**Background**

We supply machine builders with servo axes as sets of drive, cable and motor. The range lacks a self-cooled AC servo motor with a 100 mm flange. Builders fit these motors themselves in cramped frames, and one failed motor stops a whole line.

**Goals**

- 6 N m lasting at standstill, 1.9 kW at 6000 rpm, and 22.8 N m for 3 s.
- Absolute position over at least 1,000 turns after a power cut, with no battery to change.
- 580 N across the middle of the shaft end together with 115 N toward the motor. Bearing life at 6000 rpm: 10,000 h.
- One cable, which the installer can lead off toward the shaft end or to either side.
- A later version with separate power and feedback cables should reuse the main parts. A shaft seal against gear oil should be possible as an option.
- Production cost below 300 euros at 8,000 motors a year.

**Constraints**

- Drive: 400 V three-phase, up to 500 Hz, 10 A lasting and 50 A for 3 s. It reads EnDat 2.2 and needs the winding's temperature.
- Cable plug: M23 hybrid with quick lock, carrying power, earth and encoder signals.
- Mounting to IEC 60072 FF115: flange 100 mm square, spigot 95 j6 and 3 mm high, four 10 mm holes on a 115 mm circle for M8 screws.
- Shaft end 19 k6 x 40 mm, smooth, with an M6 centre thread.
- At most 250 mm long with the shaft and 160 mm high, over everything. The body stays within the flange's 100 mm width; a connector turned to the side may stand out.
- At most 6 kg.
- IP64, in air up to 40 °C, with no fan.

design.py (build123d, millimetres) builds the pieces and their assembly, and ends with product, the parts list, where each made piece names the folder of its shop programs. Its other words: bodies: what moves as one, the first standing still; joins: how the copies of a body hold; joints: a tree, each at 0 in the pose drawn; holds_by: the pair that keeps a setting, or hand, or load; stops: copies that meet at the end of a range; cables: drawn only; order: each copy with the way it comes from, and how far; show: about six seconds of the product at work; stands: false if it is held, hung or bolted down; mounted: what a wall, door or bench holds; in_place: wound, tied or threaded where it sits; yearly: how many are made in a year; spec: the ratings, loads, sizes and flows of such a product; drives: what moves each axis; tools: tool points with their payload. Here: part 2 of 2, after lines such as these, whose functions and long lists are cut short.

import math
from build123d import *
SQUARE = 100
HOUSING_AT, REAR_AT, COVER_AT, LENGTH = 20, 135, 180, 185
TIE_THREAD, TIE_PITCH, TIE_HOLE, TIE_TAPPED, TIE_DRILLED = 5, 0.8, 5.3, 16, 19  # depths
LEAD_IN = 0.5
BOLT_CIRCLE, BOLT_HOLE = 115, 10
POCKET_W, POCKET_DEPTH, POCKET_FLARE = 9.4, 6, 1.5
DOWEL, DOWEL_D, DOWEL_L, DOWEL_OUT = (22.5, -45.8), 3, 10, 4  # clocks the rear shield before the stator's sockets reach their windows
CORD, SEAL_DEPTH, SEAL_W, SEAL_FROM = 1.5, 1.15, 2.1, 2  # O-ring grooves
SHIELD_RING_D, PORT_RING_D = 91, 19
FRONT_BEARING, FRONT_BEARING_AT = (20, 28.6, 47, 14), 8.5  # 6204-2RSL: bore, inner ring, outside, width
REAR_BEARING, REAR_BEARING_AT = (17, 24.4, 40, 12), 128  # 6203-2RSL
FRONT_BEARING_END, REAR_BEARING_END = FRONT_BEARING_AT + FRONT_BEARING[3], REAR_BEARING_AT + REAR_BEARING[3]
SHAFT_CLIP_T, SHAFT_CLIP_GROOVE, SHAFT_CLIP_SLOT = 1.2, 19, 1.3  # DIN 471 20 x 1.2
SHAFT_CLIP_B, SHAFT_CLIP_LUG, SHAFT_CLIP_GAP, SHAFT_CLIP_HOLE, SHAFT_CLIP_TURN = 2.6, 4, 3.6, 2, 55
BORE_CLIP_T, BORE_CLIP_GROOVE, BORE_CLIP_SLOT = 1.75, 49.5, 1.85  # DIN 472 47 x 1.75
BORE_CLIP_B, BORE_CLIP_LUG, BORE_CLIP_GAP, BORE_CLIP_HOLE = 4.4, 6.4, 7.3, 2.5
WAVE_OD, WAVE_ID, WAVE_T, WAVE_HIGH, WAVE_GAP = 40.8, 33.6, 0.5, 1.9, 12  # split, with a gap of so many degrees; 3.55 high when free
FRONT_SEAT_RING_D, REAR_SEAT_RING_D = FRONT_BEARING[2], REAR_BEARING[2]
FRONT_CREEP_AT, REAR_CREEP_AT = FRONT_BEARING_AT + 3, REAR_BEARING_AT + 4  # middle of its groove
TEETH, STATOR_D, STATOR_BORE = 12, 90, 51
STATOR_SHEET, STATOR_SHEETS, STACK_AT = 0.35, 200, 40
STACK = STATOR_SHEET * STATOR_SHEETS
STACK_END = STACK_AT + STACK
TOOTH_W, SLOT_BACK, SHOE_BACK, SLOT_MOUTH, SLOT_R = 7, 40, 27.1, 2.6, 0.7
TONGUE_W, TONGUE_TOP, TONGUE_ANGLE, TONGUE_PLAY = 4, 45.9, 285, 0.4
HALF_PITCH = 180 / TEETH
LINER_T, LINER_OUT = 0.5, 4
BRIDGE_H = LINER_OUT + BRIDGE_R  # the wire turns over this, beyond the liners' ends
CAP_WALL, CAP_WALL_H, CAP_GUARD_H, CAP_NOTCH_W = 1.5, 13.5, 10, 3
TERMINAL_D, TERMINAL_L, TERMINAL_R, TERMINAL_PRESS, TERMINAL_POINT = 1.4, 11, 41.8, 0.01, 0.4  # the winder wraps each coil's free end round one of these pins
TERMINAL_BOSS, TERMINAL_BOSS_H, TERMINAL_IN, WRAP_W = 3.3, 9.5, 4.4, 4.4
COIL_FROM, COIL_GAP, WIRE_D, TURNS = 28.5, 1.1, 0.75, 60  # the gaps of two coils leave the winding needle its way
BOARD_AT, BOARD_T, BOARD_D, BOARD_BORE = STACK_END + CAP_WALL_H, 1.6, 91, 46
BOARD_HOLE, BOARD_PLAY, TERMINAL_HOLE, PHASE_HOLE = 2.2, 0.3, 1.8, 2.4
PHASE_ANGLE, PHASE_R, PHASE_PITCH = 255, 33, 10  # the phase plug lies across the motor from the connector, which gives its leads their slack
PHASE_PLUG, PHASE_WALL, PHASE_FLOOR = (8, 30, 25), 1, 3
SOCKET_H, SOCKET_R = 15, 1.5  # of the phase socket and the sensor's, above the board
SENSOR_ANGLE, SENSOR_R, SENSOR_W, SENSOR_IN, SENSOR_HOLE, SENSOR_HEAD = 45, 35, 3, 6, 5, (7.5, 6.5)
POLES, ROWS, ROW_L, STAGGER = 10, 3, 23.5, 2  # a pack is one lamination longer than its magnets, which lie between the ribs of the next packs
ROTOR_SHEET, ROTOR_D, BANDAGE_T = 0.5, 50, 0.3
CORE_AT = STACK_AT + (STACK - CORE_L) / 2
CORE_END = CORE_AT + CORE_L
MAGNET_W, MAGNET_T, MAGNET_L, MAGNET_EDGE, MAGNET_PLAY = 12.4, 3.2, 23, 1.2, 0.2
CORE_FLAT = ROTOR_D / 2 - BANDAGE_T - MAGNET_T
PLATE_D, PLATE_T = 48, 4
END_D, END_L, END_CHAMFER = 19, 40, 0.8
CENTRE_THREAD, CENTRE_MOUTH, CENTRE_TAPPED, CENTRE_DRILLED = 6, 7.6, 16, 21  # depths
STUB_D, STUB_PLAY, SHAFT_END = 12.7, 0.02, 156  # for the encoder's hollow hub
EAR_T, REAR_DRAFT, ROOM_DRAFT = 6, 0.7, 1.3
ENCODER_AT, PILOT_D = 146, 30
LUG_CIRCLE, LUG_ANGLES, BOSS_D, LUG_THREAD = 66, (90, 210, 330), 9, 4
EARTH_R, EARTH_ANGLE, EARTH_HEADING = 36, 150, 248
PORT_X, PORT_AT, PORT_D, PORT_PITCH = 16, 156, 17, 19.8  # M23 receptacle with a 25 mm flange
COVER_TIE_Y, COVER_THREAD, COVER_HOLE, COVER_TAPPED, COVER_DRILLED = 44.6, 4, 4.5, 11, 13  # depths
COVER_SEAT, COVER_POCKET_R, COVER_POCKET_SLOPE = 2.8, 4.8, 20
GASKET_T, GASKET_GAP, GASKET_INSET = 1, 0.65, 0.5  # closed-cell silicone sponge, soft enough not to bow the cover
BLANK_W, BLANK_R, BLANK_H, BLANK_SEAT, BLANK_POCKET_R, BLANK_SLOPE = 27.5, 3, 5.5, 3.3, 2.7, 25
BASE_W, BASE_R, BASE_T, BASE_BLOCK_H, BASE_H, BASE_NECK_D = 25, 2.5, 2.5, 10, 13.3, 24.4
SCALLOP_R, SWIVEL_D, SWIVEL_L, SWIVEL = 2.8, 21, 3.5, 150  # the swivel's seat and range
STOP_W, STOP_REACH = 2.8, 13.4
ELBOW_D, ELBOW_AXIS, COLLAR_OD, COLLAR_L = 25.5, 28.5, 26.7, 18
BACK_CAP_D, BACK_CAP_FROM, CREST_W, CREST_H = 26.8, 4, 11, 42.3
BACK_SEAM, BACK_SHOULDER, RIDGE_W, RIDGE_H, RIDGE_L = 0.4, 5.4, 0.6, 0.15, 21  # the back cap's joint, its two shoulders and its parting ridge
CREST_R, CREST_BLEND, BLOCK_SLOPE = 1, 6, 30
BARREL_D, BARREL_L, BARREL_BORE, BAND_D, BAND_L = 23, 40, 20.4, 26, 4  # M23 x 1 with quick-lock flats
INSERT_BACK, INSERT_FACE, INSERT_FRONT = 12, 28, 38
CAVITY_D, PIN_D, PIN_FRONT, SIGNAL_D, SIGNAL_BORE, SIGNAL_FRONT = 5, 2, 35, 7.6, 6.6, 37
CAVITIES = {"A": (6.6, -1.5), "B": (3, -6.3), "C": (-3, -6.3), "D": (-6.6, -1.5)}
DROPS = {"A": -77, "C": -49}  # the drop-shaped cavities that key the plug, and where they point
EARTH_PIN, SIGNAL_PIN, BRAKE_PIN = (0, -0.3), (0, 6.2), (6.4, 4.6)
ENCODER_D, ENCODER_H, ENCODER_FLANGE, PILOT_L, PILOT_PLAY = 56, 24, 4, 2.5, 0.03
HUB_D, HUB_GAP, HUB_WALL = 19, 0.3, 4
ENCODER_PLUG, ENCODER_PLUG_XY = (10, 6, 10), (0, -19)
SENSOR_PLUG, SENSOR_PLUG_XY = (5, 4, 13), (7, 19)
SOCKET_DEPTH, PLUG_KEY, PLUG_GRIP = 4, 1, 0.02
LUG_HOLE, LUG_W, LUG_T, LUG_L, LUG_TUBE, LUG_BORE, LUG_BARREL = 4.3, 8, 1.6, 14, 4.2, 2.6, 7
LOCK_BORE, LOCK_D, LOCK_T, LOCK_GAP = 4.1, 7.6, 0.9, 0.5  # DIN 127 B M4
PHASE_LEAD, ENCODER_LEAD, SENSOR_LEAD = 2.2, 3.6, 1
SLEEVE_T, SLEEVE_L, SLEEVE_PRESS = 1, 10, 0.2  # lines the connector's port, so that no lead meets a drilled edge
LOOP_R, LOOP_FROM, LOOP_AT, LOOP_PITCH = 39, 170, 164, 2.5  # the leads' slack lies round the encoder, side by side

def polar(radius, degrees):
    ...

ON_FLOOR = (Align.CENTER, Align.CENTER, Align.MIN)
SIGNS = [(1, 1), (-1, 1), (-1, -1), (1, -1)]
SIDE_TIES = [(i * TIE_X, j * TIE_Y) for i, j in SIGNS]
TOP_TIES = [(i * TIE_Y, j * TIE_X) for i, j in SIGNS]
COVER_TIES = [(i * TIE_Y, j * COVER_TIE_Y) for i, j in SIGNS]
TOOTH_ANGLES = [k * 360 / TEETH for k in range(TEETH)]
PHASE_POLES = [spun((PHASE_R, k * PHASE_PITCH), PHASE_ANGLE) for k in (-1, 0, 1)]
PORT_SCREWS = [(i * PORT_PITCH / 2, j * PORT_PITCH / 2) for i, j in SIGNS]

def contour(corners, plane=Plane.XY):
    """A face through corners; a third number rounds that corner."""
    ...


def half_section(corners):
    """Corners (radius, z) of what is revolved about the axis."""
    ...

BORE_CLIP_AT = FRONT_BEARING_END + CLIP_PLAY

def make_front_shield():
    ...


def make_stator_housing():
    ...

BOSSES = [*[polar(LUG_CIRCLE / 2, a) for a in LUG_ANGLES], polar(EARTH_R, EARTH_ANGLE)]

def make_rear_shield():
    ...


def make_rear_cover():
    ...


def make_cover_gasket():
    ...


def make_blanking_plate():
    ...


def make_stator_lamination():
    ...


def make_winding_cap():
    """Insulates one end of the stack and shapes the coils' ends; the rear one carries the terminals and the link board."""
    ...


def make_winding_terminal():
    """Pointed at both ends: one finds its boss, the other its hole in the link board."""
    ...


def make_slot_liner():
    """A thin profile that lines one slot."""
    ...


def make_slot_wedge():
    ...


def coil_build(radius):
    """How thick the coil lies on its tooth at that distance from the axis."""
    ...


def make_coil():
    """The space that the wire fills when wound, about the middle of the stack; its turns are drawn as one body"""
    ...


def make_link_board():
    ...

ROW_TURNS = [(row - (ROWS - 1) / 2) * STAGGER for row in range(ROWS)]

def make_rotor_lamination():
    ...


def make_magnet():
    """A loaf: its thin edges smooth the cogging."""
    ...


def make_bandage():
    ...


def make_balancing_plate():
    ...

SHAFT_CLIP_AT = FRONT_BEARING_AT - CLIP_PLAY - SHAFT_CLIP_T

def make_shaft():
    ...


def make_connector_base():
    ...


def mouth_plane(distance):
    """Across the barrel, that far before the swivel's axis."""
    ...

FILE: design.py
def make_connector_elbow():
    middle, top = BASE_H + BACK_CAP_D / 2 - ELBOW_AXIS + 0.05, CREST_H - ELBOW_AXIS
    with BuildPart() as elbow:
        with BuildSketch(mouth_plane(-BACK_CAP_FROM)):  # the back cap, which is round about both axes
            with Locations((0, middle)):
                Circle(BACK_CAP_D / 2)
            Rectangle(BASE_W - 2 * BACK_SEAM, BACK_SHOULDER, align=(Align.CENTER, Align.MIN))
        extrude(amount=-STOP_REACH)
        with BuildSketch():
            Circle(STOP_REACH)
            RectangleRounded(BASE_W, 17, 2)
        extrude(amount=CREST_H, mode=Mode.INTERSECT)
        with BuildSketch(mouth_plane(-BACK_CAP_FROM)):
            Circle(COLLAR_OD / 2)
        extrude(amount=BACK_CAP_FROM + COLLAR_L)
        crest = [(CREST_W, 6), (CREST_W / 2 + 1.8, top - 2.7, CREST_BLEND), (CREST_W / 2 + 0.3, top, CREST_R)]
        extrude(contour([*crest, *[(-c[0], *c[1:]) for c in crest[::-1]]], mouth_plane(-BACK_CAP_FROM)), amount=COLLAR_L, dir=(0, -1, 0))
        with BuildSketch(mouth_plane(-BACK_CAP_FROM)):  # the joint over the back cap
            with Locations((0, middle)):
                Circle(BACK_CAP_D / 2 + BACK_SEAM)
                Circle(BACK_CAP_D / 2, mode=Mode.SUBTRACT)
            with Locations((0, BACK_SHOULDER)):
                Rectangle(BASE_W, BASE_W, align=(Align.CENTER, Align.MIN), mode=Mode.INTERSECT)
        extrude(amount=2 * BACK_SEAM, mode=Mode.SUBTRACT)
        with BuildSketch(Plane.XY.offset(ELBOW_AXIS + middle)):  # its parting ridge
            with Locations((0, STOP_REACH + RIDGE_H - RIDGE_W / 2)):
                Circle(RIDGE_W / 2)
        extrude(amount=RIDGE_L / 2, both=True)
        with Locations((0, 0, BASE_H)):
            Cylinder(ELBOW_D / 2, ELBOW_AXIS - BASE_H, align=ON_FLOOR)
        with BuildSketch(Plane.XY.offset(BASE_BLOCK_H + 0.2)):  # the tab that meets the base's lug
            Rectangle(STOP_W, STOP_REACH, align=(Align.CENTER, Align.MIN))
            Circle(STOP_REACH - 0.05, mode=Mode.INTERSECT)
            Circle(BASE_NECK_D / 2 + 0.1, mode=Mode.SUBTRACT)
        extrude(amount=BASE_H - BASE_BLOCK_H + 2)
        with BuildSketch(Plane.XY.offset(BASE_H)):
            with Locations(*[(x, y) for x, y in PORT_SCREWS if y > 0]):
                Circle(SCALLOP_R - 0.6)
        extrude(amount=CREST_H, mode=Mode.SUBTRACT)
        with BuildSketch(mouth_plane(COLLAR_L)):
            Circle(BAND_D / 2)
        extrude(amount=BAND_L)
        with BuildSketch(mouth_plane(COLLAR_L)):
            Circle(BARREL_D / 2)
        extrude(amount=BARREL_L - COLLAR_L)
        chamfer(elbow.faces().sort_by(Axis.Y)[0].edges(), LEAD_IN)
        with BuildSketch(mouth_plane(COLLAR_L + BAND_L + 3)):  # three flats between the quick-lock's thread segments
            with PolarLocations(BARREL_D / 2 - 0.5, 3, 30):
                Rectangle(2, BARREL_D / 2, align=(Align.MIN, Align.CENTER))
        extrude(amount=BARREL_L, mode=Mode.SUBTRACT)
        with BuildSketch(mouth_plane(INSERT_BACK)):
            Circle(BARREL_BORE / 2)
        extrude(amount=BARREL_L, mode=Mode.SUBTRACT)
        with BuildSketch(mouth_plane(-PORT_D / 2 + 2)):
            Circle(BARREL_BORE / 2 - 0.7)
        extrude(amount=BARREL_L, mode=Mode.SUBTRACT)
        Cylinder(PORT_D / 2 + 0.3, ELBOW_AXIS + 2, align=ON_FLOOR, mode=Mode.SUBTRACT)
        Cylinder(SWIVEL_D / 2 + 0.02, BASE_H + SWIVEL_L + 0.1, align=ON_FLOOR, mode=Mode.SUBTRACT)
    return elbow.part


def make_connector_insert():
    with BuildPart() as insert:
        with BuildSketch(mouth_plane(INSERT_BACK)):
            Circle(BARREL_BORE / 2)
        extrude(amount=INSERT_FACE - INSERT_BACK)
        with BuildSketch(mouth_plane(INSERT_FACE)):  # the shroud that stands forward round the power pins
            Rectangle(BARREL_BORE, BARREL_BORE, align=(Align.CENTER, Align.MAX))
            with Locations(CAVITIES["A"], CAVITIES["D"]):
                Circle(CAVITY_D / 2 + 0.7)
            with Locations((0, -0.6)):
                Circle(3.2, mode=Mode.SUBTRACT)
            Circle(BARREL_BORE / 2, mode=Mode.INTERSECT)
            with Locations(*CAVITIES.values()):
                Circle(CAVITY_D / 2, mode=Mode.SUBTRACT)
            for name, angle in DROPS.items():
                with Locations(CAVITIES[name]):
                    Rectangle(CAVITY_D / 2, CAVITY_D / 2, rotation=angle - 45, align=(Align.MIN, Align.MIN), mode=Mode.SUBTRACT)
        extrude(amount=INSERT_FRONT - INSERT_FACE)
        with BuildSketch(mouth_plane(INSERT_BACK)):
            with Locations(*[CAVITIES[name] for name in "ABC"], EARTH_PIN):
                Circle(PIN_D / 2)
            with Locations(SIGNAL_PIN):
                Circle(SIGNAL_D / 2 - 1)
        extrude(amount=INSERT_FACE - INSERT_BACK, mode=Mode.SUBTRACT)
        with BuildSketch(mouth_plane(INSERT_FACE)):  # empty seats of contact D and the brake contacts
            with Locations(CAVITIES["D"], BRAKE_PIN, (-BRAKE_PIN[0], BRAKE_PIN[1])):
                Circle(0.7)
        extrude(amount=-4, mode=Mode.SUBTRACT)
    return insert.part


def make_connector_pin():
    with BuildPart() as pin:
        Cylinder(PIN_D / 2, PIN_FRONT - INSERT_BACK, align=ON_FLOOR)
        fillet(pin.edges().sort_by(Axis.Z)[-1], 0.7)
    return pin.part


def make_signal_insert():
    """The screening sleeve with the six encoder pins."""
    seat, length = INSERT_FACE - INSERT_BACK, SIGNAL_FRONT - INSERT_BACK
    with BuildPart() as sleeve:
        revolve(half_section([(0, 0), (SIGNAL_D / 2 - 1, 0), (SIGNAL_D / 2 - 1, seat), (SIGNAL_D / 2, seat), (SIGNAL_D / 2, length), (SIGNAL_BORE / 2, length),
                              (SIGNAL_BORE / 2, length - 5), (0, length - 5)]), Axis.Z)
        with Locations((0, 0, length - 5)):
            with PolarLocations(1.8, 6):
                Cylinder(0.3, 3.5, align=ON_FLOOR)
    return sleeve.part


# ======================================================================== encoder, plugs and sensor, bought
def plug_outline(size, play=0.0):
    """A plug's section, with one corner cut off as its key."""
    x, y = size[0] / 2 + play, size[1] / 2 + play
    return contour([(-x, -y), (x, -y), (x, y - PLUG_KEY), (x - PLUG_KEY, y), (-x, y)])


def make_encoder_body():
    with BuildPart() as body:
        revolve(half_section([(HUB_D / 2 + HUB_GAP, -PILOT_L), (PILOT_D / 2 - LEAD_IN, -PILOT_L), ((PILOT_D - PILOT_PLAY) / 2, LEAD_IN - PILOT_L),
                              ((PILOT_D - PILOT_PLAY) / 2, 0), (ENCODER_D / 2, 0),
                              (ENCODER_D / 2, ENCODER_H, 1.5), (HUB_D / 2 + HUB_GAP, ENCODER_H)]), Axis.Z)
        with BuildSketch():
            for angle in LUG_ANGLES:
                with PolarLocations(LUG_CIRCLE / 2 - BOSS_D / 2, 1, angle):
                    SlotCenterToCenter(BOSS_D, BOSS_D)
                with PolarLocations(LUG_CIRCLE / 2, 1, angle):
                    Circle(COVER_HOLE / 2, mode=Mode.SUBTRACT)
        extrude(amount=ENCODER_FLANGE)
        with BuildSketch(Plane.XY.offset(ENCODER_H)):
            for size, place in ((ENCODER_PLUG, ENCODER_PLUG_XY), (SENSOR_PLUG, SENSOR_PLUG_XY)):
                with Locations(place):
                    add(plug_outline(size))
        extrude(amount=-SOCKET_DEPTH, mode=Mode.SUBTRACT)
    return body.part


HUB_FLOOR = SHAFT_END - ENCODER_AT


def make_encoder_hub():
    bore, seat = STUB_D / 2, HUB_FLOOR + HUB_WALL
    with BuildPart() as hub:
        revolve(half_section([(bore + LEAD_IN, -1), (HUB_D / 2, -1), (HUB_D / 2, ENCODER_H - 1), (5, ENCODER_H - 1), (5, seat), (TIE_HOLE / 2, seat),
                              (TIE_HOLE / 2, HUB_FLOOR), (bore, HUB_FLOOR), (bore, LEAD_IN - 1)]), Axis.Z)
    return hub.part


def plug(size):
    with BuildPart() as body:
        extrude(plug_outline(size, PLUG_GRIP / 2), amount=size[2])
        chamfer(body.faces().sort_by(Axis.Z)[0].edges(), 0.3)
    return body.part


def make_encoder_plug():
    return plug(ENCODER_PLUG)


def make_sensor_plug():
    return plug(SENSOR_PLUG)


def make_phase_plug():
    return plug(PHASE_PLUG)


def make_phase_socket():
    with BuildPart() as socket:
        with BuildSketch():
            RectangleRounded(PHASE_PLUG[0] + 2 * PHASE_WALL, PHASE_PLUG[1] + 2 * PHASE_WALL, SOCKET_R)
        extrude(amount=SOCKET_H)
        chamfer(socket.faces().sort_by(Axis.Z)[-1].edges(), 0.3)
        with BuildSketch(Plane.XY.offset(PHASE_FLOOR)):
            add(plug_outline(PHASE_PLUG))
        extrude(amount=SOCKET_H, mode=Mode.SUBTRACT)
    return socket.part


def make_temperature_sensor():
    """One moulding, with no bare metal on the winding's side: its socket stands on the link board, its flat probe lies between two coils' ends."""
    with BuildPart() as sensor:
        with BuildSketch():
            RectangleRounded(*SENSOR_HEAD, SOCKET_R)
        extrude(amount=SOCKET_H)
        chamfer(sensor.faces().sort_by(Axis.Z)[-1].edges(), 0.3)
        with BuildSketch(Plane.XY.offset(SOCKET_H)):
            add(plug_outline(SENSOR_PLUG))
        extrude(amount=-SOCKET_DEPTH, mode=Mode.SUBTRACT)
        with BuildSketch():
            Circle((SENSOR_HOLE - BOARD_PLAY) / 2)
        extrude(amount=-BOARD_T)
        with BuildSketch():
            RectangleRounded(SENSOR_W, 2 * COIL_GAP * math.cos(math.radians(HALF_PITCH)), 0.3)
        extrude(amount=-BOARD_T - CAP_WALL_H - SENSOR_IN)
        chamfer(sensor.faces().sort_by(Axis.Z)[0].edges(), 0.25)
    return sensor.part


def make_port_sleeve():
    with BuildPart() as sleeve:
        with BuildSketch():
            Circle((PORT_D + SLEEVE_PRESS) / 2)
            Circle(PORT_D / 2 - SLEEVE_T, mode=Mode.SUBTRACT)
        extrude(amount=-SLEEVE_L)
    return sleeve.part


def make_earth_lug():
    with BuildPart() as lug:
        with BuildSketch():
            Circle(LUG_W / 2)
            Rectangle(LUG_W / 2 + 0.1, LUG_W, align=(Align.MIN, Align.CENTER))
            Circle(LUG_HOLE / 2, mode=Mode.SUBTRACT)
        extrude(amount=LUG_T)
        with BuildSketch(Plane.YZ.offset(LUG_W / 2)):
            with Locations((0, LUG_T / 2)):
                RectangleRounded(LUG_W, LUG_T, 0.2 * LUG_T)
        with BuildSketch(Plane.YZ.offset(LUG_L - LUG_BARREL)):
            with Locations((0, LUG_TUBE / 2)):
                RectangleRounded(LUG_TUBE, LUG_TUBE, LUG_TUBE / 2 - 0.02)
        loft()
        with BuildSketch(Plane.YZ.offset(LUG_L - LUG_BARREL)):
            with Locations((0, LUG_TUBE / 2)):
                Circle(LUG_TUBE / 2)
        extrude(amount=LUG_BARREL)
        with BuildSketch(Plane.YZ.offset(LUG_L)):
            with Locations((0, LUG_TUBE / 2)):
                Circle(LUG_BORE / 2)
        extrude(amount=-LUG_BARREL, mode=Mode.SUBTRACT)
    return lug.part


# ======================================================================== standard parts
def make_screw(thread, length, head, high, drive, torx=False, crown=0.0):
    """A screw with a hexagon or six-lobe socket of that size across."""
    r, edge = thread / 2, crown or 0.08 * thread
    with BuildPart() as screw:
        revolve(half_section([(0, -length), (r - 0.12 * thread, -length), (r, 0.12 * thread - length), (r, 0), (head / 2, 0), (head / 2, high, edge),
                              (0, high)]), Axis.Z)
        with BuildSketch(Plane.XY.offset(high)):
            if torx:
                Circle(drive / 2)
                with PolarLocations(0.55 * drive, 6):
                    Circle(0.19 * drive, mode=Mode.SUBTRACT)
            else:
                RegularPolygon(drive / 2, 6, major_radius=False)
        extrude(amount=-0.55 * high, mode=Mode.SUBTRACT)
    return screw.part


def ball_track(bearing, play=0.0):
    bore, _, outside, width = bearing
    with BuildSketch(Plane.XZ) as track:
        with Locations(((bore + outside) / 4, width / 2)):
            Circle(0.15 * (outside - bore) + play)
    return track.sketch


def make_inner_ring(bearing):
    bore, ring, _, width = bearing
    with BuildPart() as inner:
        revolve(half_section([(bore / 2, 0, 0.5), (ring / 2, 0), (ring / 2, width), (bore / 2, width, 0.5)]), Axis.Z)
        revolve(ball_track(bearing, 0.02), Axis.Z, mode=Mode.SUBTRACT)
    return inner.part


def make_outer_ring(bearing):
    """With both seals, which stand back from its faces; the balls are one ring"""
    _, ring, outside, width = bearing
    lip, race = ring / 2 + 0.05, 0.435 * outside
    with BuildPart() as outer:
        revolve(half_section([(lip, 0.3), (race, 0.3), (race, 0), (outside / 2, 0, 0.5), (outside / 2, width, 0.5), (race, width), (race, width - 0.3),
                              (lip, width - 0.3)]), Axis.Z)
        revolve(ball_track(bearing), Axis.Z)
    return outer.part


def make_shaft_circlip():
    inner, across = SHAFT_CLIP_GROOVE / 2, (SHAFT_CLIP_GAP + SHAFT_CLIP_LUG) / 2
    with BuildPart() as ring:
        with BuildSketch() as flat:
            with Locations((0, 0.2 * SHAFT_CLIP_B)):
                Circle(inner + 0.8 * SHAFT_CLIP_B)
            with Locations((-across, -0.6 * inner), (across, -0.6 * inner)):
                Rectangle(SHAFT_CLIP_LUG, inner + SHAFT_CLIP_LUG, align=(Align.CENTER, Align.MAX))
            Circle(inner + SHAFT_CLIP_LUG, mode=Mode.INTERSECT)
            Circle(inner, mode=Mode.SUBTRACT)
            Rectangle(SHAFT_CLIP_GAP, inner + 2 * SHAFT_CLIP_LUG, align=(Align.CENTER, Align.MAX), mode=Mode.SUBTRACT)
            fillet(flat.vertices(), 0.15 * SHAFT_CLIP_B)
            down = math.sqrt((inner + SHAFT_CLIP_LUG - SHAFT_CLIP_HOLE) ** 2 - across**2)
            with Locations((-across, -down), (across, -down)):
                Circle(SHAFT_CLIP_HOLE / 2, mode=Mode.SUBTRACT)
        extrude(amount=SHAFT_CLIP_T)
    return ring.part


def make_bore_circlip():
    outer = BORE_CLIP_GROOVE / 2
    reach, across = outer - BORE_CLIP_LUG + BORE_CLIP_HOLE, BORE_CLIP_GAP / 2 + BORE_CLIP_HOLE
    turn = math.asin(across / reach)
    with BuildPart() as ring:
        with BuildSketch() as flat:
            Circle(outer + BORE_CLIP_B)
            with Locations((0, -0.2 * BORE_CLIP_B)):
                Circle(outer - 0.8 * BORE_CLIP_B, mode=Mode.SUBTRACT)
            with Locations(Rot(0, 0, math.degrees(turn))):
                with Locations((-BORE_CLIP_GAP / 4, -outer)):
                    Rectangle(2 * BORE_CLIP_HOLE + BORE_CLIP_GAP / 2, 2 * BORE_CLIP_LUG)
            mirror(about=Plane.YZ)
            Circle(outer, mode=Mode.INTERSECT)
            Rectangle(BORE_CLIP_GAP, 2 * outer, align=(Align.CENTER, Align.MAX), mode=Mode.SUBTRACT)
            fillet(flat.vertices(), 0.2 * BORE_CLIP_B)
            with Locations(*[(side * across, -reach * math.cos(turn)) for side in (-1, 1)]):
                Circle(BORE_CLIP_HOLE / 2, mode=Mode.SUBTRACT)
        extrude(amount=BORE_CLIP_T)
    return ring.part


def make_wave_washer():
    wave = (WAVE_HIGH - WAVE_T) / 2
    angles = range(WAVE_GAP // 2, 360, WAVE_GAP)
    rims = [Edge.make_spline([(*polar(d / 2, a), wave + wave * math.cos(math.radians(3 * a))) for a in angles]) for d in (WAVE_ID, WAVE_OD)]
    with BuildPart() as washer:
        extrude(Face.make_surface_from_curves(*rims), amount=WAVE_T, dir=(0, 0, 1))
    return washer.part


def make_lock_washer():
    with BuildPart() as washer:
        with BuildSketch():
            Circle(LOCK_D / 2)
            Circle(LOCK_BORE / 2, mode=Mode.SUBTRACT)
            Rectangle(LOCK_D, LOCK_GAP, align=(Align.MIN, Align.CENTER), mode=Mode.SUBTRACT)
        extrude(amount=LOCK_T)
    return washer.part


def make_dowel():
    with BuildPart() as dowel:
        Cylinder(DOWEL_D / 2, DOWEL_L, align=ON_FLOOR)
        chamfer(dowel.edges().filter_by(GeomType.CIRCLE), 0.1 * DOWEL_D)
    return dowel.part


def make_o_ring(bore):
    with BuildPart() as ring:
        Torus((bore + CORD) / 2, CORD / 2)
    return ring.part


# ======================================================================== assembly
MOTOR = Plane((0, 0, SQUARE / 2), x_dir=(-1, 0, 0), z_dir=(0, 1, 0)).location  # it lies on its lower flat, the shaft toward -y
CONNECTOR, BLANK = Pos(PORT_X, PORT_AT, SQUARE), Pos(-PORT_X, PORT_AT, SQUARE)
FLIP = Rot(0, 180, 0)
ROW_SHEETS = round(ROW_L / ROTOR_SHEET)
MAGNETS_AT = CORE_AT + (ROW_L - MAGNET_L) / 2
BOARD_END, PLUGS_AT = BOARD_AT + BOARD_T, ENCODER_AT + ENCODER_H - SOCKET_DEPTH
SENSOR_PLUG_AT = BOARD_END + SOCKET_H - SOCKET_DEPTH
PINS = [*[CAVITIES[name] for name in "ABC"], EARTH_PIN]


def at(station, turn=0.0, x=0.0, y=0.0):
    """A place at a station, turned about the shaft and then moved off it."""
    return MOTOR * Rot(0, 0, turn) * Pos(x, y, station)


if __name__ == "__main__":
    stator_sheet, rotor_sheet, magnet, cap, coil = make_stator_lamination(), make_rotor_lamination(), make_magnet(), make_winding_cap(), make_coil()
    liner, wedge, plate, pin = make_slot_liner(), make_slot_wedge(), make_balancing_plate(), make_connector_pin()
    terminal, sensor_plug = make_winding_terminal(), make_sensor_plug()
    shield_ring, port_ring = make_o_ring(SHIELD_RING_D), make_o_ring(PORT_RING_D)
    front_screw, rear_screw, encoder_screw = make_screw(5, 25, 8.5, 5, 4), make_screw(5, 20, 8.5, 5, 4), make_screw(4, 12, 7, 4, 3)
    cover_screw, port_screw = make_screw(4, 12, 7, 2.8, 3.9, torx=True), make_screw(2.5, 8, 4.5, 1.85, 2.4, torx=True, crown=0.6)
    seal = SEAL_FROM + SEAL_W / 2
    slots = [HALF_PITCH + a for a in TOOTH_ANGLES]
    assembly = Compound(children=[
        at(HOUSING_AT) * make_stator_housing(),  # Stator housing-1
        at(0) * make_front_shield(),  # Front shield-1
        at(REAR_AT) * make_rear_shield(),  # Rear shield-1
        at(COVER_AT) * make_rear_cover(),  # Rear cover-1
        at(COVER_AT - (GASKET_T - GASKET_GAP) / 2) * make_cover_gasket(),  # Cover gasket-1
        BLANK * make_blanking_plate(),  # Blanking plate-1
        *[at(STACK_AT + k * STATOR_SHEET) * stator_sheet for k in range(STATOR_SHEETS)],  # Stator lamination
        at(STACK_AT, 2 * TONGUE_ANGLE - 180) * FLIP * cap,  # Winding cap-1
        at(STACK_END) * cap,  # Winding cap-2
        *[at(STACK_END + TERMINAL_BOSS_H - TERMINAL_IN, a, TERMINAL_R) * terminal for a in TOOTH_ANGLES],  # Winding terminal
        *[at(STACK_AT - LINER_OUT, a) * liner for a in slots],  # Slot liner
        *[at(STACK_AT + STACK / 2, a - HALF_PITCH) * Rot(0, 90, 0) * Rot(0, 0, 90) * coil for a in slots],  # Coil
        *[at(STACK_AT + STACK / 2, a, SHOE_BACK + LINER_T) * Rot(0, 90, 0) * wedge for a in slots],  # Slot wedge
        at(BOARD_END, SENSOR_ANGLE, SENSOR_R) * make_temperature_sensor(),  # Temperature sensor-1
        at(BOARD_AT) * make_link_board(),  # Link board-1
        at(BOARD_END, PHASE_ANGLE, PHASE_R) * make_phase_socket(),  # Phase socket-1
        at(BOARD_END + PHASE_FLOOR, PHASE_ANGLE, PHASE_R) * make_phase_plug(),  # Phase plug-1
        at(0) * make_shaft(),  # Shaft-1
        at(CORE_AT) * FLIP * plate,  # Balancing plate-1
        at(CORE_END + PLATE_T) * FLIP * plate,  # Balancing plate-2
        *[at(CORE_AT + k * ROTOR_SHEET, ROW_TURNS[k // ROW_SHEETS]) * rotor_sheet for k in range(ROWS * ROW_SHEETS)],  # Rotor lamination
        *[at(MAGNETS_AT + row * ROW_L, k * 360 / POLES + ROW_TURNS[row], CORE_FLAT) * magnet for row in range(ROWS) for k in range(POLES)],  # Magnet
        at(CORE_AT) * make_bandage(),  # Bandage-1
        at(FRONT_BEARING_AT) * make_inner_ring(FRONT_BEARING),  # Front bearing inner-1
        at(FRONT_BEARING_AT) * make_outer_ring(FRONT_BEARING),  # Front bearing outer-1
        at(REAR_BEARING_AT) * make_inner_ring(REAR_BEARING),  # Rear bearing inner-1
        at(REAR_BEARING_AT) * make_outer_ring(REAR_BEARING),  # Rear bearing outer-1
        at(SHAFT_CLIP_AT, SHAFT_CLIP_TURN) * make_shaft_circlip(),  # Shaft circlip-1
        at(BORE_CLIP_AT) * make_bore_circlip(),  # Bore circlip-1
        at(REAR_BEARING_END) * make_wave_washer(),  # Wave washer-1
        at(FRONT_CREEP_AT) * make_o_ring(FRONT_SEAT_RING_D),  # Front seat O-ring-1
        at(REAR_CREEP_AT) * make_o_ring(REAR_SEAT_RING_D),  # Rear seat O-ring-1
        at(REAR_AT + DOWEL_OUT - DOWEL_L, 0, *DOWEL) * make_dowel(),  # Dowel-1
        at(HOUSING_AT + seal) * shield_ring,  # Shield O-ring-1
        at(REAR_AT - seal) * shield_ring,  # Shield O-ring-2
        *[place * Pos(0, 0, SEAL_DEPTH / 2) * port_ring for place in (CONNECTOR, BLANK)],  # Port O-ring
        at(ENCODER_AT) * make_encoder_body(),  # Encoder body-1
        at(ENCODER_AT) * make_encoder_hub(),  # Encoder hub-1
        at(PLUGS_AT, 0, *ENCODER_PLUG_XY) * make_encoder_plug(),  # Encoder plug-1
        at(PLUGS_AT, 0, *SENSOR_PLUG_XY) * sensor_plug,  # Sensor plug-1
        at(SENSOR_PLUG_AT, SENSOR_ANGLE, SENSOR_R) * sensor_plug,  # Sensor plug-2
        at(ENCODER_AT, 0, *BOSSES[-1]) * Rot(0, 0, EARTH_HEADING) * make_earth_lug(),  # Earth lug-1
        CONNECTOR * make_port_sleeve(),  # Port sleeve-1
        CONNECTOR * make_connector_base(),  # Connector base-1
        CONNECTOR * make_connector_elbow(),  # Connector elbow-1
        CONNECTOR * make_connector_insert(),  # Connector insert-1
        *[CONNECTOR * mouth_plane(INSERT_BACK).location * Pos(x, y) * pin for x, y in PINS],  # Connector pin
        CONNECTOR * mouth_plane(INSERT_BACK).location * Pos(*SIGNAL_PIN) * make_signal_insert(),  # Signal insert-1
        *[at(POCKET_DEPTH, 0, x, y) * FLIP * front_screw for x, y in SIDE_TIES + TOP_TIES],  # Front screw
        *[at(REAR_AT + EAR_T, 0, x, y) * rear_screw for x, y in SIDE_TIES],  # Rear screw
        *[at(COVER_AT + COVER_SEAT, 0, x, y) * cover_screw for x, y in COVER_TIES],  # Cover screw
        *[place * Pos(x, y, seat) * port_screw for place, seat in ((CONNECTOR, BASE_T), (BLANK, BLANK_SEAT)) for x, y in PORT_SCREWS],  # Port screw
        *[at(ENCODER_AT + ENCODER_FLANGE, 0, x, y) * encoder_screw for x, y in BOSSES[:-1]],  # Encoder screw
        at(SHAFT_END + HUB_WALL) * make_screw(5, 16, 8.5, 5, 4),  # Hub screw-1
        at(ENCODER_AT + LUG_T, 0, *BOSSES[-1]) * make_lock_washer(),  # Lock washer-1
        at(ENCODER_AT + LUG_T + LOCK_T, 0, *BOSSES[-1]) * make_screw(4, 10, 7, 4, 3),  # Earth screw-1
    ])


BODY_FINISH = "#2b2c2f paint"
CONNECTOR_NAME = "M23 hybrid angled swivel receptacle, quick lock, 630 V 30 A, 4 power + earth + 6 signal contacts"
ENCODER_NAME = "inductive multiturn absolute encoder, EnDat 2.2, 19 + 12 bit, 12 V, hollow hub 12.7"
FRONT_BEARING_NAME = "ball bearing 6204-2RSL C3, 20 x 47 x 14, low-friction seals, seals and grease for 150 C, 17000 rpm"
REAR_BEARING_NAME = "ball bearing 6203-2RSL C3, 17 x 40 x 12, low-friction seals, seals and grease for 150 C, 19000 rpm"


def copies(name, count, first=1):
    return [f"{name}-{k}" for k in range(first, first + count)]


def made(folder, material, finish):
    return {"folder": folder, "material": material, "finish": finish}


def bought(name, material, finish, grams, **more):
    return {"bought": name, "material": material, "finish": finish, "grams": grams, **more}


def male(d, pitch, length):
    return [{"male": True, "d": d, "pitch": pitch, "from": [0, 0, 0], "to": [0, 0, -length]}]


def outward(angle):
    x, y = polar(1, angle)
    return [-x, 0, y]


STATOR_STACK, ROTOR_STACK, MAGNETS = copies("Stator lamination", STATOR_SHEETS), copies("Rotor lamination", ROWS * ROW_SHEETS), copies("Magnet", ROWS * POLES)
LINERS, COILS, WEDGES, CONTACTS = copies("Slot liner", TEETH), copies("Coil", TEETH), copies("Slot wedge", TEETH), [*copies("Connector pin", len(PINS)), "Signal insert-1"]
TERMINALS, ROTOR_PACKS = copies("Winding terminal", TEETH), [ROTOR_STACK[row * ROW_SHEETS:(row + 1) * ROW_SHEETS] for row in range(ROWS)]
REARWARD, FORWARD, UP, DOWN = [0, 1, 0], [0, -1, 0], [0, 0, 1], [0, 0, -1]

def put(names, way=None, travel=None):
    names = [names] if isinstance(names, str) else names
    return {"put": names, "from": way, "travel": travel} if way else {"put": names}


def lead(diameter, finish, *points):
    return {"d": diameter, "finish": finish, "through": list(points)}


def in_elbow(x, y, z, way):
    return ["elbow", [PORT_X + x, PORT_AT + y, SQUARE + z], way]


def in_room(x, y, station, way):
    """A cable's point and heading, both given about the shaft."""
    size = math.hypot(*way)
    return ["frame", [-x, station, SQUARE / 2 + y], [-way[0] / size, way[2] / size, way[1] / size]]


def round_encoder(radius, angle, station, rise=0.0, turn=1):
    """A cable's point on its way round the encoder; rise is its slope toward the cover."""
    return in_room(*polar(radius, angle), station, (*polar(turn, angle + 90), rise))


def down_the_port(pin, swivel, sleeve):
    """From a contact's back, round the elbow, and down through the swivel and the port's sleeve, at those places from their axis."""
    return [in_elbow(pin[0], -INSERT_BACK, ELBOW_AXIS + pin[1], REARWARD), in_elbow(*swivel, BASE_H - 1, DOWN),
            ["frame", [PORT_X + sleeve[0], PORT_AT + sleeve[1], SQUARE - 6], DOWN]]


def into_the_loop(pin, swivel, lane):
    """The earth lead has lane 0, the phases follow toward the cover."""
    across, station = (lane - 1.5) * LOOP_PITCH, LOOP_AT + lane * LOOP_PITCH
    return [*down_the_port(pin, swivel, (1.5, across)), round_encoder(LOOP_R, 128, PORT_AT + across + 2.5, 0.4), round_encoder(LOOP_R, LOOP_FROM, station)]


def phase_lead(name, swivel, lane, colour):
    """Half way round the encoder, then forward into its pole of the plug."""
    station, pole = LOOP_AT + lane * LOOP_PITCH, PHASE_POLES[lane - 1]
    last = math.degrees(math.atan2(pole[1], pole[0])) % 360 - 18 - 4 * lane
    return lead(PHASE_LEAD, colour, *into_the_loop(CAVITIES[name], swivel, lane), round_encoder(LOOP_R, (LOOP_FROM + last) / 2, station),
                round_encoder(LOOP_R - 2, last, station), in_room(*pole, BOARD_END + PHASE_FLOOR + PHASE_PLUG[2], (0, 0, -1)))


def earth_lead():
    """Past its screw, and back into the ring terminal."""
    (x, y), way, barrel = BOSSES[-1], polar(1, EARTH_HEADING), ENCODER_AT + LUG_TUBE / 2
    bend = (LOOP_AT - barrel) / 2
    turn, end = [(x + far * way[0], y + far * way[1]) for far in (LUG_L + bend, LUG_L)]
    return lead(PHASE_LEAD, "#9acd32 plastic", *into_the_loop(EARTH_PIN, (0, -3), 0), in_room(*turn, barrel + bend, (0, 0, -1)),
                in_room(*end, barrel, (-way[0], -way[1], 0)))


def encoder_lead():
    """Round the encoder the other way, apart from the phases, and into the end of its plug."""
    (x, y), top = ENCODER_PLUG_XY, PLUGS_AT + ENCODER_PLUG[2] - 2.5
    return lead(ENCODER_LEAD, "grey plastic", *down_the_port(SIGNAL_PIN, (-1.2, 3), (-2.5, 2)), in_room(-1, 31, PORT_AT + 2, (1, 0, 0)),
                round_encoder(LOOP_R + 0.5, SENSOR_ANGLE, PORT_AT + 7, 0.3, -1), round_encoder(LOOP_R, 5, top, 0, -1), in_room(ENCODER_D / 2 - 10, y, top, (-1, 0, 0)),
                in_room(x + ENCODER_PLUG[0] / 2, y, top, (-1, 0, 0)))


def sensor_core(side, colour):
    """From the plug in the sensor's socket, along the encoder and over its back into the side of the other plug."""
    (x, y), (px, py) = polar(SENSOR_R, SENSOR_ANGLE), SENSOR_PLUG_XY
    apart = side * 0.7 * SENSOR_LEAD
    return lead(SENSOR_LEAD, colour, in_room(x, y + apart, SENSOR_PLUG_AT + SENSOR_PLUG[2], (0, 0, 1)), in_room(x, y + apart, PLUGS_AT, (0, 0, 1)),
                in_room(px + SENSOR_PLUG[0] / 2, py + apart, PLUGS_AT + SENSOR_PLUG[2] - 2, (-1, 0, 0)))


def coil_top(radius):
    return STACK_END + BRIDGE_H + coil_build(radius)


def coil_link(tooth):
    """The wire runs on from one coil of a pair to the other."""
    radius, first, second = COIL_FROM + 2, TOOTH_ANGLES[tooth] + 4, TOOTH_ANGLES[tooth + 1] - 4
    return lead(WIRE_D, "copper", *[in_room(*polar(radius, angle), coil_top(radius), (*polar(1, angle + 90), rise)) for angle, rise in ((first, 0.7), (second, -0.7))])


def coil_end(angle):
    """The coil's free end runs out over its last layer to its terminal; the turns round the pin are left out"""
    inside, way = SLOT_BACK - 4, polar(1, angle)
    return lead(WIRE_D, "copper", in_room(*polar(inside, angle), coil_top(inside), (*way, 1.2)),
                in_room(*polar(TERMINAL_R - TERMINAL_D / 2, angle), coil_top(SLOT_BACK) + WIRE_D, (*way, 0)))


product = {
    "name": "AC servo motor, 100 mm flange, 6 N m, 6000 rpm",
    "yearly": 8000,
    "pieces": {
        "Stator housing": made("stator_housing", "aluminium 6063-T6", BODY_FINISH),
        "Front shield": made("front_shield", "aluminium A380", "aluminium"),
        "Rear shield": made("rear_shield", "aluminium A380", BODY_FINISH),
        "Rear cover": made("rear_cover", "aluminium A380", BODY_FINISH),
        "Cover gasket": made("cover_gasket", "foam", "black rubber"),  # closed-cell silicone sponge
        "Blanking plate": made("blanking_plate", "aluminium A380", BODY_FINISH),
        "Stator lamination": made("stator_lamination", "electrical steel M270-35A", "steel"),
        "Winding cap": made("winding_cap", "PPS-GF40", "#d8c9a3 plastic"),
        "Slot liner": made("slot_liner", "PPSU", "white plastic"),
        "Slot wedge": made("slot_wedge", "PPSU", "white plastic"),
        "Link board": made("link_board", "FR4", "green"),
        "Shaft": made("shaft", "steel C45", "steel"),
        "Balancing plate": made("balancing_plate", "aluminium 5052-H32", "aluminium"),
        "Rotor lamination": made("rotor_lamination", "electrical steel M400-50A", "steel"),
        "Coil": bought(f"enamelled copper wire {WIRE_D} mm, class 200, winding of {TURNS} turns", "copper", "copper", 45),
        "Magnet": bought(f"neodymium magnet N42UH, loaf {MAGNET_W} x {MAGNET_T} x {MAGNET_L}, nickel plated", "neodymium", "nickel", 5.5),
        "Bandage": bought("glass banding tape in epoxy, three layers of 0.1", "glass fibre", "#c9c08a plastic", 6),
        "Winding terminal": bought(f"press-in terminal pin {TERMINAL_D} x {TERMINAL_L}, knurled shank, tinned", "copper", "tin", 0.15),
        "Temperature sensor": bought("Pt1000 winding temperature probe with keyed socket, moulded, reinforced insulation", "PPS-GF40", "white plastic", 1.5),
        "Phase socket": bought("board header 3-pole, keyed, pitch 10, 600 V 50 A, for 150 C", "PPS-GF40", "black plastic", 8),
        "Phase plug": bought("crimp plug 3-pole, keyed, pitch 10, 600 V 50 A, for 150 C", "PPS-GF40", "white plastic", 10),
        "Front bearing inner": bought(FRONT_BEARING_NAME, "bearing steel 100Cr6", "steel", 30),
        "Front bearing outer": bought(FRONT_BEARING_NAME, "bearing steel 100Cr6", "blackened steel", 76),
        "Rear bearing inner": bought(REAR_BEARING_NAME, "bearing steel 100Cr6", "steel", 19),
        "Rear bearing outer": bought(REAR_BEARING_NAME, "bearing steel 100Cr6", "steel", 46),
        "Shaft circlip": bought("shaft circlip DIN 471 20 x 1.2, groove 19 x 1.3", "spring steel", "blackened spring steel", 1.3, flexible=True),
        "Bore circlip": bought("bore circlip DIN 472 47 x 1.75, groove 49.5 x 1.85", "spring steel", "blackened spring steel", 6.5, flexible=True),
        "Wave washer": bought(f"split wave spring washer for bearing 6203, {WAVE_OD} x {WAVE_ID} x {WAVE_T}, 70 N", "spring steel", "bright steel", 1.4, flexible=True),
        "Shield O-ring": {"bought": f"ORING {SHIELD_RING_D}x{CORD}", "material": "rubber FKM"},
        "Port O-ring": {"bought": f"ORING {PORT_RING_D}x{CORD}", "material": "rubber FKM"},
        "Front seat O-ring": {"bought": f"ORING {FRONT_SEAT_RING_D}x{CORD}", "material": "rubber FKM"},
        "Rear seat O-ring": {"bought": f"ORING {REAR_SEAT_RING_D}x{CORD}", "material": "rubber FKM"},
        "Port sleeve": bought(f"silicone insulating sleeving {PORT_D - 2 * SLEEVE_T} x {SLEEVE_T}, cut {SLEEVE_L} long", "silicone", "#a8442e plastic", 0.6),
        "Dowel": {"bought": f"ISO2338 {DOWEL_D}x{DOWEL_L}", "finish": "steel"},
        "Encoder body": bought(ENCODER_NAME, "aluminium", "aluminium", 100),
        "Encoder hub": bought(ENCODER_NAME, "steel", "steel", 30),
        "Encoder plug": bought("crimp plug 12-pole, keyed, for the encoder", "PA6-GF30 V0", "black plastic", 1),
        "Sensor plug": bought("crimp plug 4-pole, keyed, for the temperature sensor", "PA6-GF30 V0", "black plastic", 0.4),
        "Earth lug": bought("bare ring terminal 2.5 mm2, M4", "copper, tinned", "tin", 1.2),
        "Connector base": bought(CONNECTOR_NAME, "zinc", "nickel", 24),
        "Connector elbow": bought(CONNECTOR_NAME, "zinc", "nickel", 78),
        "Connector insert": bought(CONNECTOR_NAME, "PA6-GF30 V0", "#6e2f2c plastic", 7),
        "Connector pin": bought(CONNECTOR_NAME, "brass", "gold", 0.6),
        "Signal insert": bought(CONNECTOR_NAME, "brass", "nickel", 3),
        "Front screw": {"bought": "ISO4762 M5x25", "finish": "zinc steel"},
        "Rear screw": {"bought": "ISO4762 M5x20", "finish": "blackened steel"},
        "Cover screw": bought("low head screw M4x12, head as DIN 7984, Torx T20", "steel", "zinc steel", 1.7, threads=male(4, 0.7, 12)),
        "Port screw": bought("cheese head Torx screw ISO 14580 M2.5x8", "steel", "zinc steel", 0.5, threads=male(2.5, 0.45, 8)),
        "Encoder screw": {"bought": "ISO4762 M4x12", "finish": "zinc steel"},
        "Hub screw": {"bought": "ISO4762 M5x16", "finish": "zinc steel"},
        "Lock washer": bought("spring lock washer M4, DIN 127 B, 4.1 x 7.6 x 0.9", "spring steel", "zinc steel", 0.2),
        "Earth screw": {"bought": "ISO4762 M4x10", "finish": "zinc steel"},
    },
    "bodies": {
        "frame": ["Stator housing-1"],
        "rotor": ["Shaft-1", *copies("Balancing plate", 2), *ROTOR_STACK, *MAGNETS, "Bandage-1", "Front bearing inner-1", "Rear bearing inner-1",
                  "Shaft circlip-1", "Encoder hub-1", "Hub screw-1"],
        "elbow": ["Connector elbow-1", "Connector insert-1", *CONTACTS],
    },
    "joins": [
        # the stator's stack and the rotor's three packs are bonded by their baking varnish; the housing is shrunk and bonded onto the stack, the packs are pressed onto the shaft
        *[[a, b, "glue"] for stack in (STATOR_STACK, *ROTOR_PACKS) for a, b in zip(stack, stack[1:])],
        *[[sheet, "Stator housing-1", how] for how in ("press", "glue") for sheet in STATOR_STACK],
        *[[sheet, "Shaft-1", "press"] for sheet in ROTOR_STACK],
        ["Balancing plate-1", ROTOR_STACK[0], "glue"], ["Balancing plate-2", ROTOR_STACK[-1], "glue"],
        # the impregnating resin fixes all that lies in and on the winding
        ["Winding cap-1", STATOR_STACK[0], "glue"], ["Winding cap-2", STATOR_STACK[-1], "glue"],
        *[[a, b, "glue"] for others in (COILS, WEDGES) for a, b in zip(others, LINERS)],
        *[[coil, cap, "glue"] for coil in COILS for cap in copies("Winding cap", 2)],
        ["Temperature sensor-1", "Coil-2", "glue"], ["Temperature sensor-1", "Link board-1", "glue"], ["Link board-1", "Winding cap-2", "glue"],
        *[[terminal, "Winding cap-2", "press"] for terminal in TERMINALS],
        *[[name, "Link board-1", "solder"] for name in ("Phase socket-1", *TERMINALS)],
        ["Dowel-1", "Stator housing-1", "press"], ["Port sleeve-1", "Rear shield-1", "press"],
        *[[magnet, ROTOR_STACK[k // POLES * ROW_SHEETS + ROW_SHEETS // 2], "glue"] for k, magnet in enumerate(MAGNETS)],
        *[["Bandage-1", magnet, "glue"] for magnet in MAGNETS],
        *[[name, "Shaft-1", "press"] for name in (*copies("Balancing plate", 2), "Front bearing inner-1", "Rear bearing inner-1")],
        ["Phase plug-1", "Phase socket-1", "press"], ["Encoder plug-1", "Encoder body-1", "press"], ["Sensor plug-1", "Encoder body-1", "press"],
        ["Sensor plug-2", "Temperature sensor-1", "press"],
        # the earth screw has a lock washer; all other screws go in with medium thread locker, which is named only for the one that turns
        ["Hub screw-1", "Shaft-1", "glue"],
    ],
    "joints": [
        {"name": "shaft", "type": "hinge", "on": "frame", "moves": "rotor", "at": [0, 0, SQUARE / 2], "axis": FORWARD},
        {"name": "swivel", "type": "hinge", "on": "frame", "moves": "elbow", "at": [PORT_X, PORT_AT, SQUARE + BASE_H], "axis": UP, "range": [-SWIVEL, SWIVEL],
         "holds_by": ["Connector base-1", "Connector elbow-1"]},
    ],
    "stops": [{"joint": "swivel", "at": end, "between": ["Connector elbow-1", "Connector base-1"]} for end in (-SWIVEL, SWIVEL)],
    # 120 turns a phase in 1 T give 0.81 N m/A: 6 N m at 7.4 A, and 22.8 N m at 44 A, where the iron saturates; 300 V at 6000 rpm.
    "drives": [{"joint": "shaft", "by": ["Coil-1", "Magnet-1"], "rated": 6, "peak": 22.8, "speed": 36000, "brake": False}],
    # Rails, all from the drive in its cabinet, which also has the fuses and the stop button's safe torque off:
    #   U, V, W: inverter, 400 V, 7.4 A, 44 A for 3 s; pins A, B, C, leads of 1.5 mm2, phase plug of 50 A, link board, twelve terminals, twelve coils in star,
    #     wound +U -U -V +V +W -W -U +U +V -V -W +W round the teeth; two neighbours are in series, two such pairs in parallel
    #     the receptacle's 30 A are its lasting current: the 3 s peak warms its 2 mm pins and the leads by some 20 K, and the drive holds the mean to 7.4 A
    #   earth: middle pin, which is bonded to the shell; lead of 1.5 mm2 to its own screw in the rear shield
    #   encoder: 12 V, 0.1 A, with data and clock pairs; signal insert, screened lead of six cores, encoder plug
    #   winding temperature: Pt1000, 1 mA from the encoder; two cores with a sensor plug at each end. There is no brake and no fan.
    # All five leads of the connector lie in loose loops round the encoder: they take the swivel's twist and its 4 mm of pull, and let the plugs out of the room.
    "cables": [
        phase_lead("B", (3, -1.5), 1, "brown plastic"), phase_lead("C", (-2.2, -1.5), 2, "black plastic"), phase_lead("A", (3.2, 2), 3, "blue plastic"),
        earth_lead(), encoder_lead(), sensor_core(1, "red plastic"), sensor_core(-1, "white plastic"),
        *[coil_end(angle) for angle in TOOTH_ANGLES],
        *[coil_link(tooth) for tooth in range(0, TEETH, 2)],
    ],
    "order": [
        {"group": "link board", "steps": [put("Link board-1"), put("Phase socket-1", REARWARD, 10)]},
        {"group": "stator", "steps": [
            put(STATOR_STACK[0]), *[put(sheet, REARWARD, 2) for sheet in STATOR_STACK[1:]],
            put("Winding cap-1", FORWARD, 10), put("Winding cap-2", REARWARD, 10), put(TERMINALS, REARWARD, 15), put(LINERS, REARWARD, 90),
            {"put": COILS, "in_place": "wound"}, put(WEDGES, REARWARD, 90), put("@link board", REARWARD, 10), put("Temperature sensor-1", REARWARD, 30)]},
        *[{"group": f"rotor pack {row}", "steps": [put(pack[0]), *[put(sheet, REARWARD, 2) for sheet in pack[1:]]]} for row, pack in enumerate(ROTOR_PACKS, 1)],
        # packs and balancing plates are pressed on warm, at 180 C; the rotor is balanced in two planes once its bandage has cured
        {"group": "rotor", "steps": [
            put("Shaft-1"), put("Balancing plate-1", REARWARD, 125), *[put(f"@rotor pack {row + 1}", REARWARD, 120 - row * ROW_L) for row in range(ROWS)],
            *[put(magnet, outward(k % POLES * 360 / POLES + ROW_TURNS[k // POLES]), 10) for k, magnet in enumerate(MAGNETS)],
            put("Balancing plate-2", REARWARD, 50), {"put": ["Bandage-1"], "in_place": "wound"},
            put(["Rear bearing inner-1", "Rear bearing outer-1"], REARWARD, 35)]},
        {"group": "drive end", "steps": [
            put("Front shield-1"), put("Shield O-ring-1", REARWARD, 15), put("Front seat O-ring-1", REARWARD, 25),
            put(["Front bearing inner-1", "Front bearing outer-1"], REARWARD, 25), put("Bore circlip-1", REARWARD, 15),
            put("@rotor", REARWARD, 75), put("Shaft circlip-1", FORWARD, 55)]},
        {"group": "rear end", "steps": [put("Rear shield-1"), put("Shield O-ring-2", FORWARD, 15), put("Wave washer-1", FORWARD, 20),
                                        put("Rear seat O-ring-1", FORWARD, 15)]},
        put("Stator housing-1"), put("@stator", REARWARD, 115), put("@drive end", FORWARD, 145), put(copies("Front screw", 8), FORWARD, 40),
        put("Dowel-1", REARWARD, 15), put("@rear end", REARWARD, 35), put(copies("Rear screw", 4), REARWARD, 70),
        # the leads come with their plugs; they are led out through the port, and their contacts click into the connector's insert before it is screwed down
        put("Port sleeve-1", UP, 15), put(copies("Port O-ring", 2), UP, 10),
        put(["Connector base-1", "Connector elbow-1", "Connector insert-1", *CONTACTS], UP, 20),
        *[{"put": [screw], "path": [[0, 0, 8.5], [i * 10, j * 10, 0]]} for screw, (i, j) in zip(copies("Port screw", 4), SIGNS)],
        put("Earth lug-1", REARWARD, 40), put("Lock washer-1", REARWARD, 40), put("Earth screw-1", REARWARD, 50),
        put(["Phase plug-1", "Sensor plug-2"], REARWARD, 60),
        put(["Encoder body-1", "Encoder hub-1"], REARWARD, 45), put(copies("Encoder screw", 3), REARWARD, 50), put("Hub screw-1", REARWARD, 45),
        put(["Encoder plug-1", "Sensor plug-1"], REARWARD, 20),
        put("Blanking plate-1", UP, 10), put(copies("Port screw", 4, 5), UP, 15),
        put("Cover gasket-1", REARWARD, 10), put("Rear cover-1", REARWARD, 10), put(copies("Cover screw", 4), REARWARD, 20),
    ],
    "show": [{"move": {"shaft": 90}, "seconds": 0.7}, {"move": {"shaft": -90}, "seconds": 0.8}, {"move": {"shaft": 1080}, "seconds": 2.5, "steady": True},
             {"move": {"swivel": 150}, "seconds": 1}, {"move": {"swivel": 0}, "seconds": 1}],
    "spec": {"size": [END_L + LENGTH, SQUARE, SQUARE + CREST_H], "grams": 5300, "volts": 400, "watts": 1900, "ip": 64,
             "mates": [["Front shield-1", f"PCD {BOLT_CIRCLE}"], ["Shaft-1", f"M{CENTRE_THREAD}"]],
             "loads": [{"joint": "shaft", "newton_metres": 22.8}, {"on": "Shaft-1", "newtons": 580, "way": DOWN, "at": [0, -END_L / 2, SQUARE / 2]},
                       {"on": "Shaft-1", "newtons": 115, "way": REARWARD, "at": [0, -END_L, SQUARE / 2]}]},
    "tools": [{"on": "Shaft-1", "at": [0, -END_L / 2, SQUARE / 2], "payload_kg": 59}],
    "stands": False,
    "mounted": ["Front shield-1"],
}
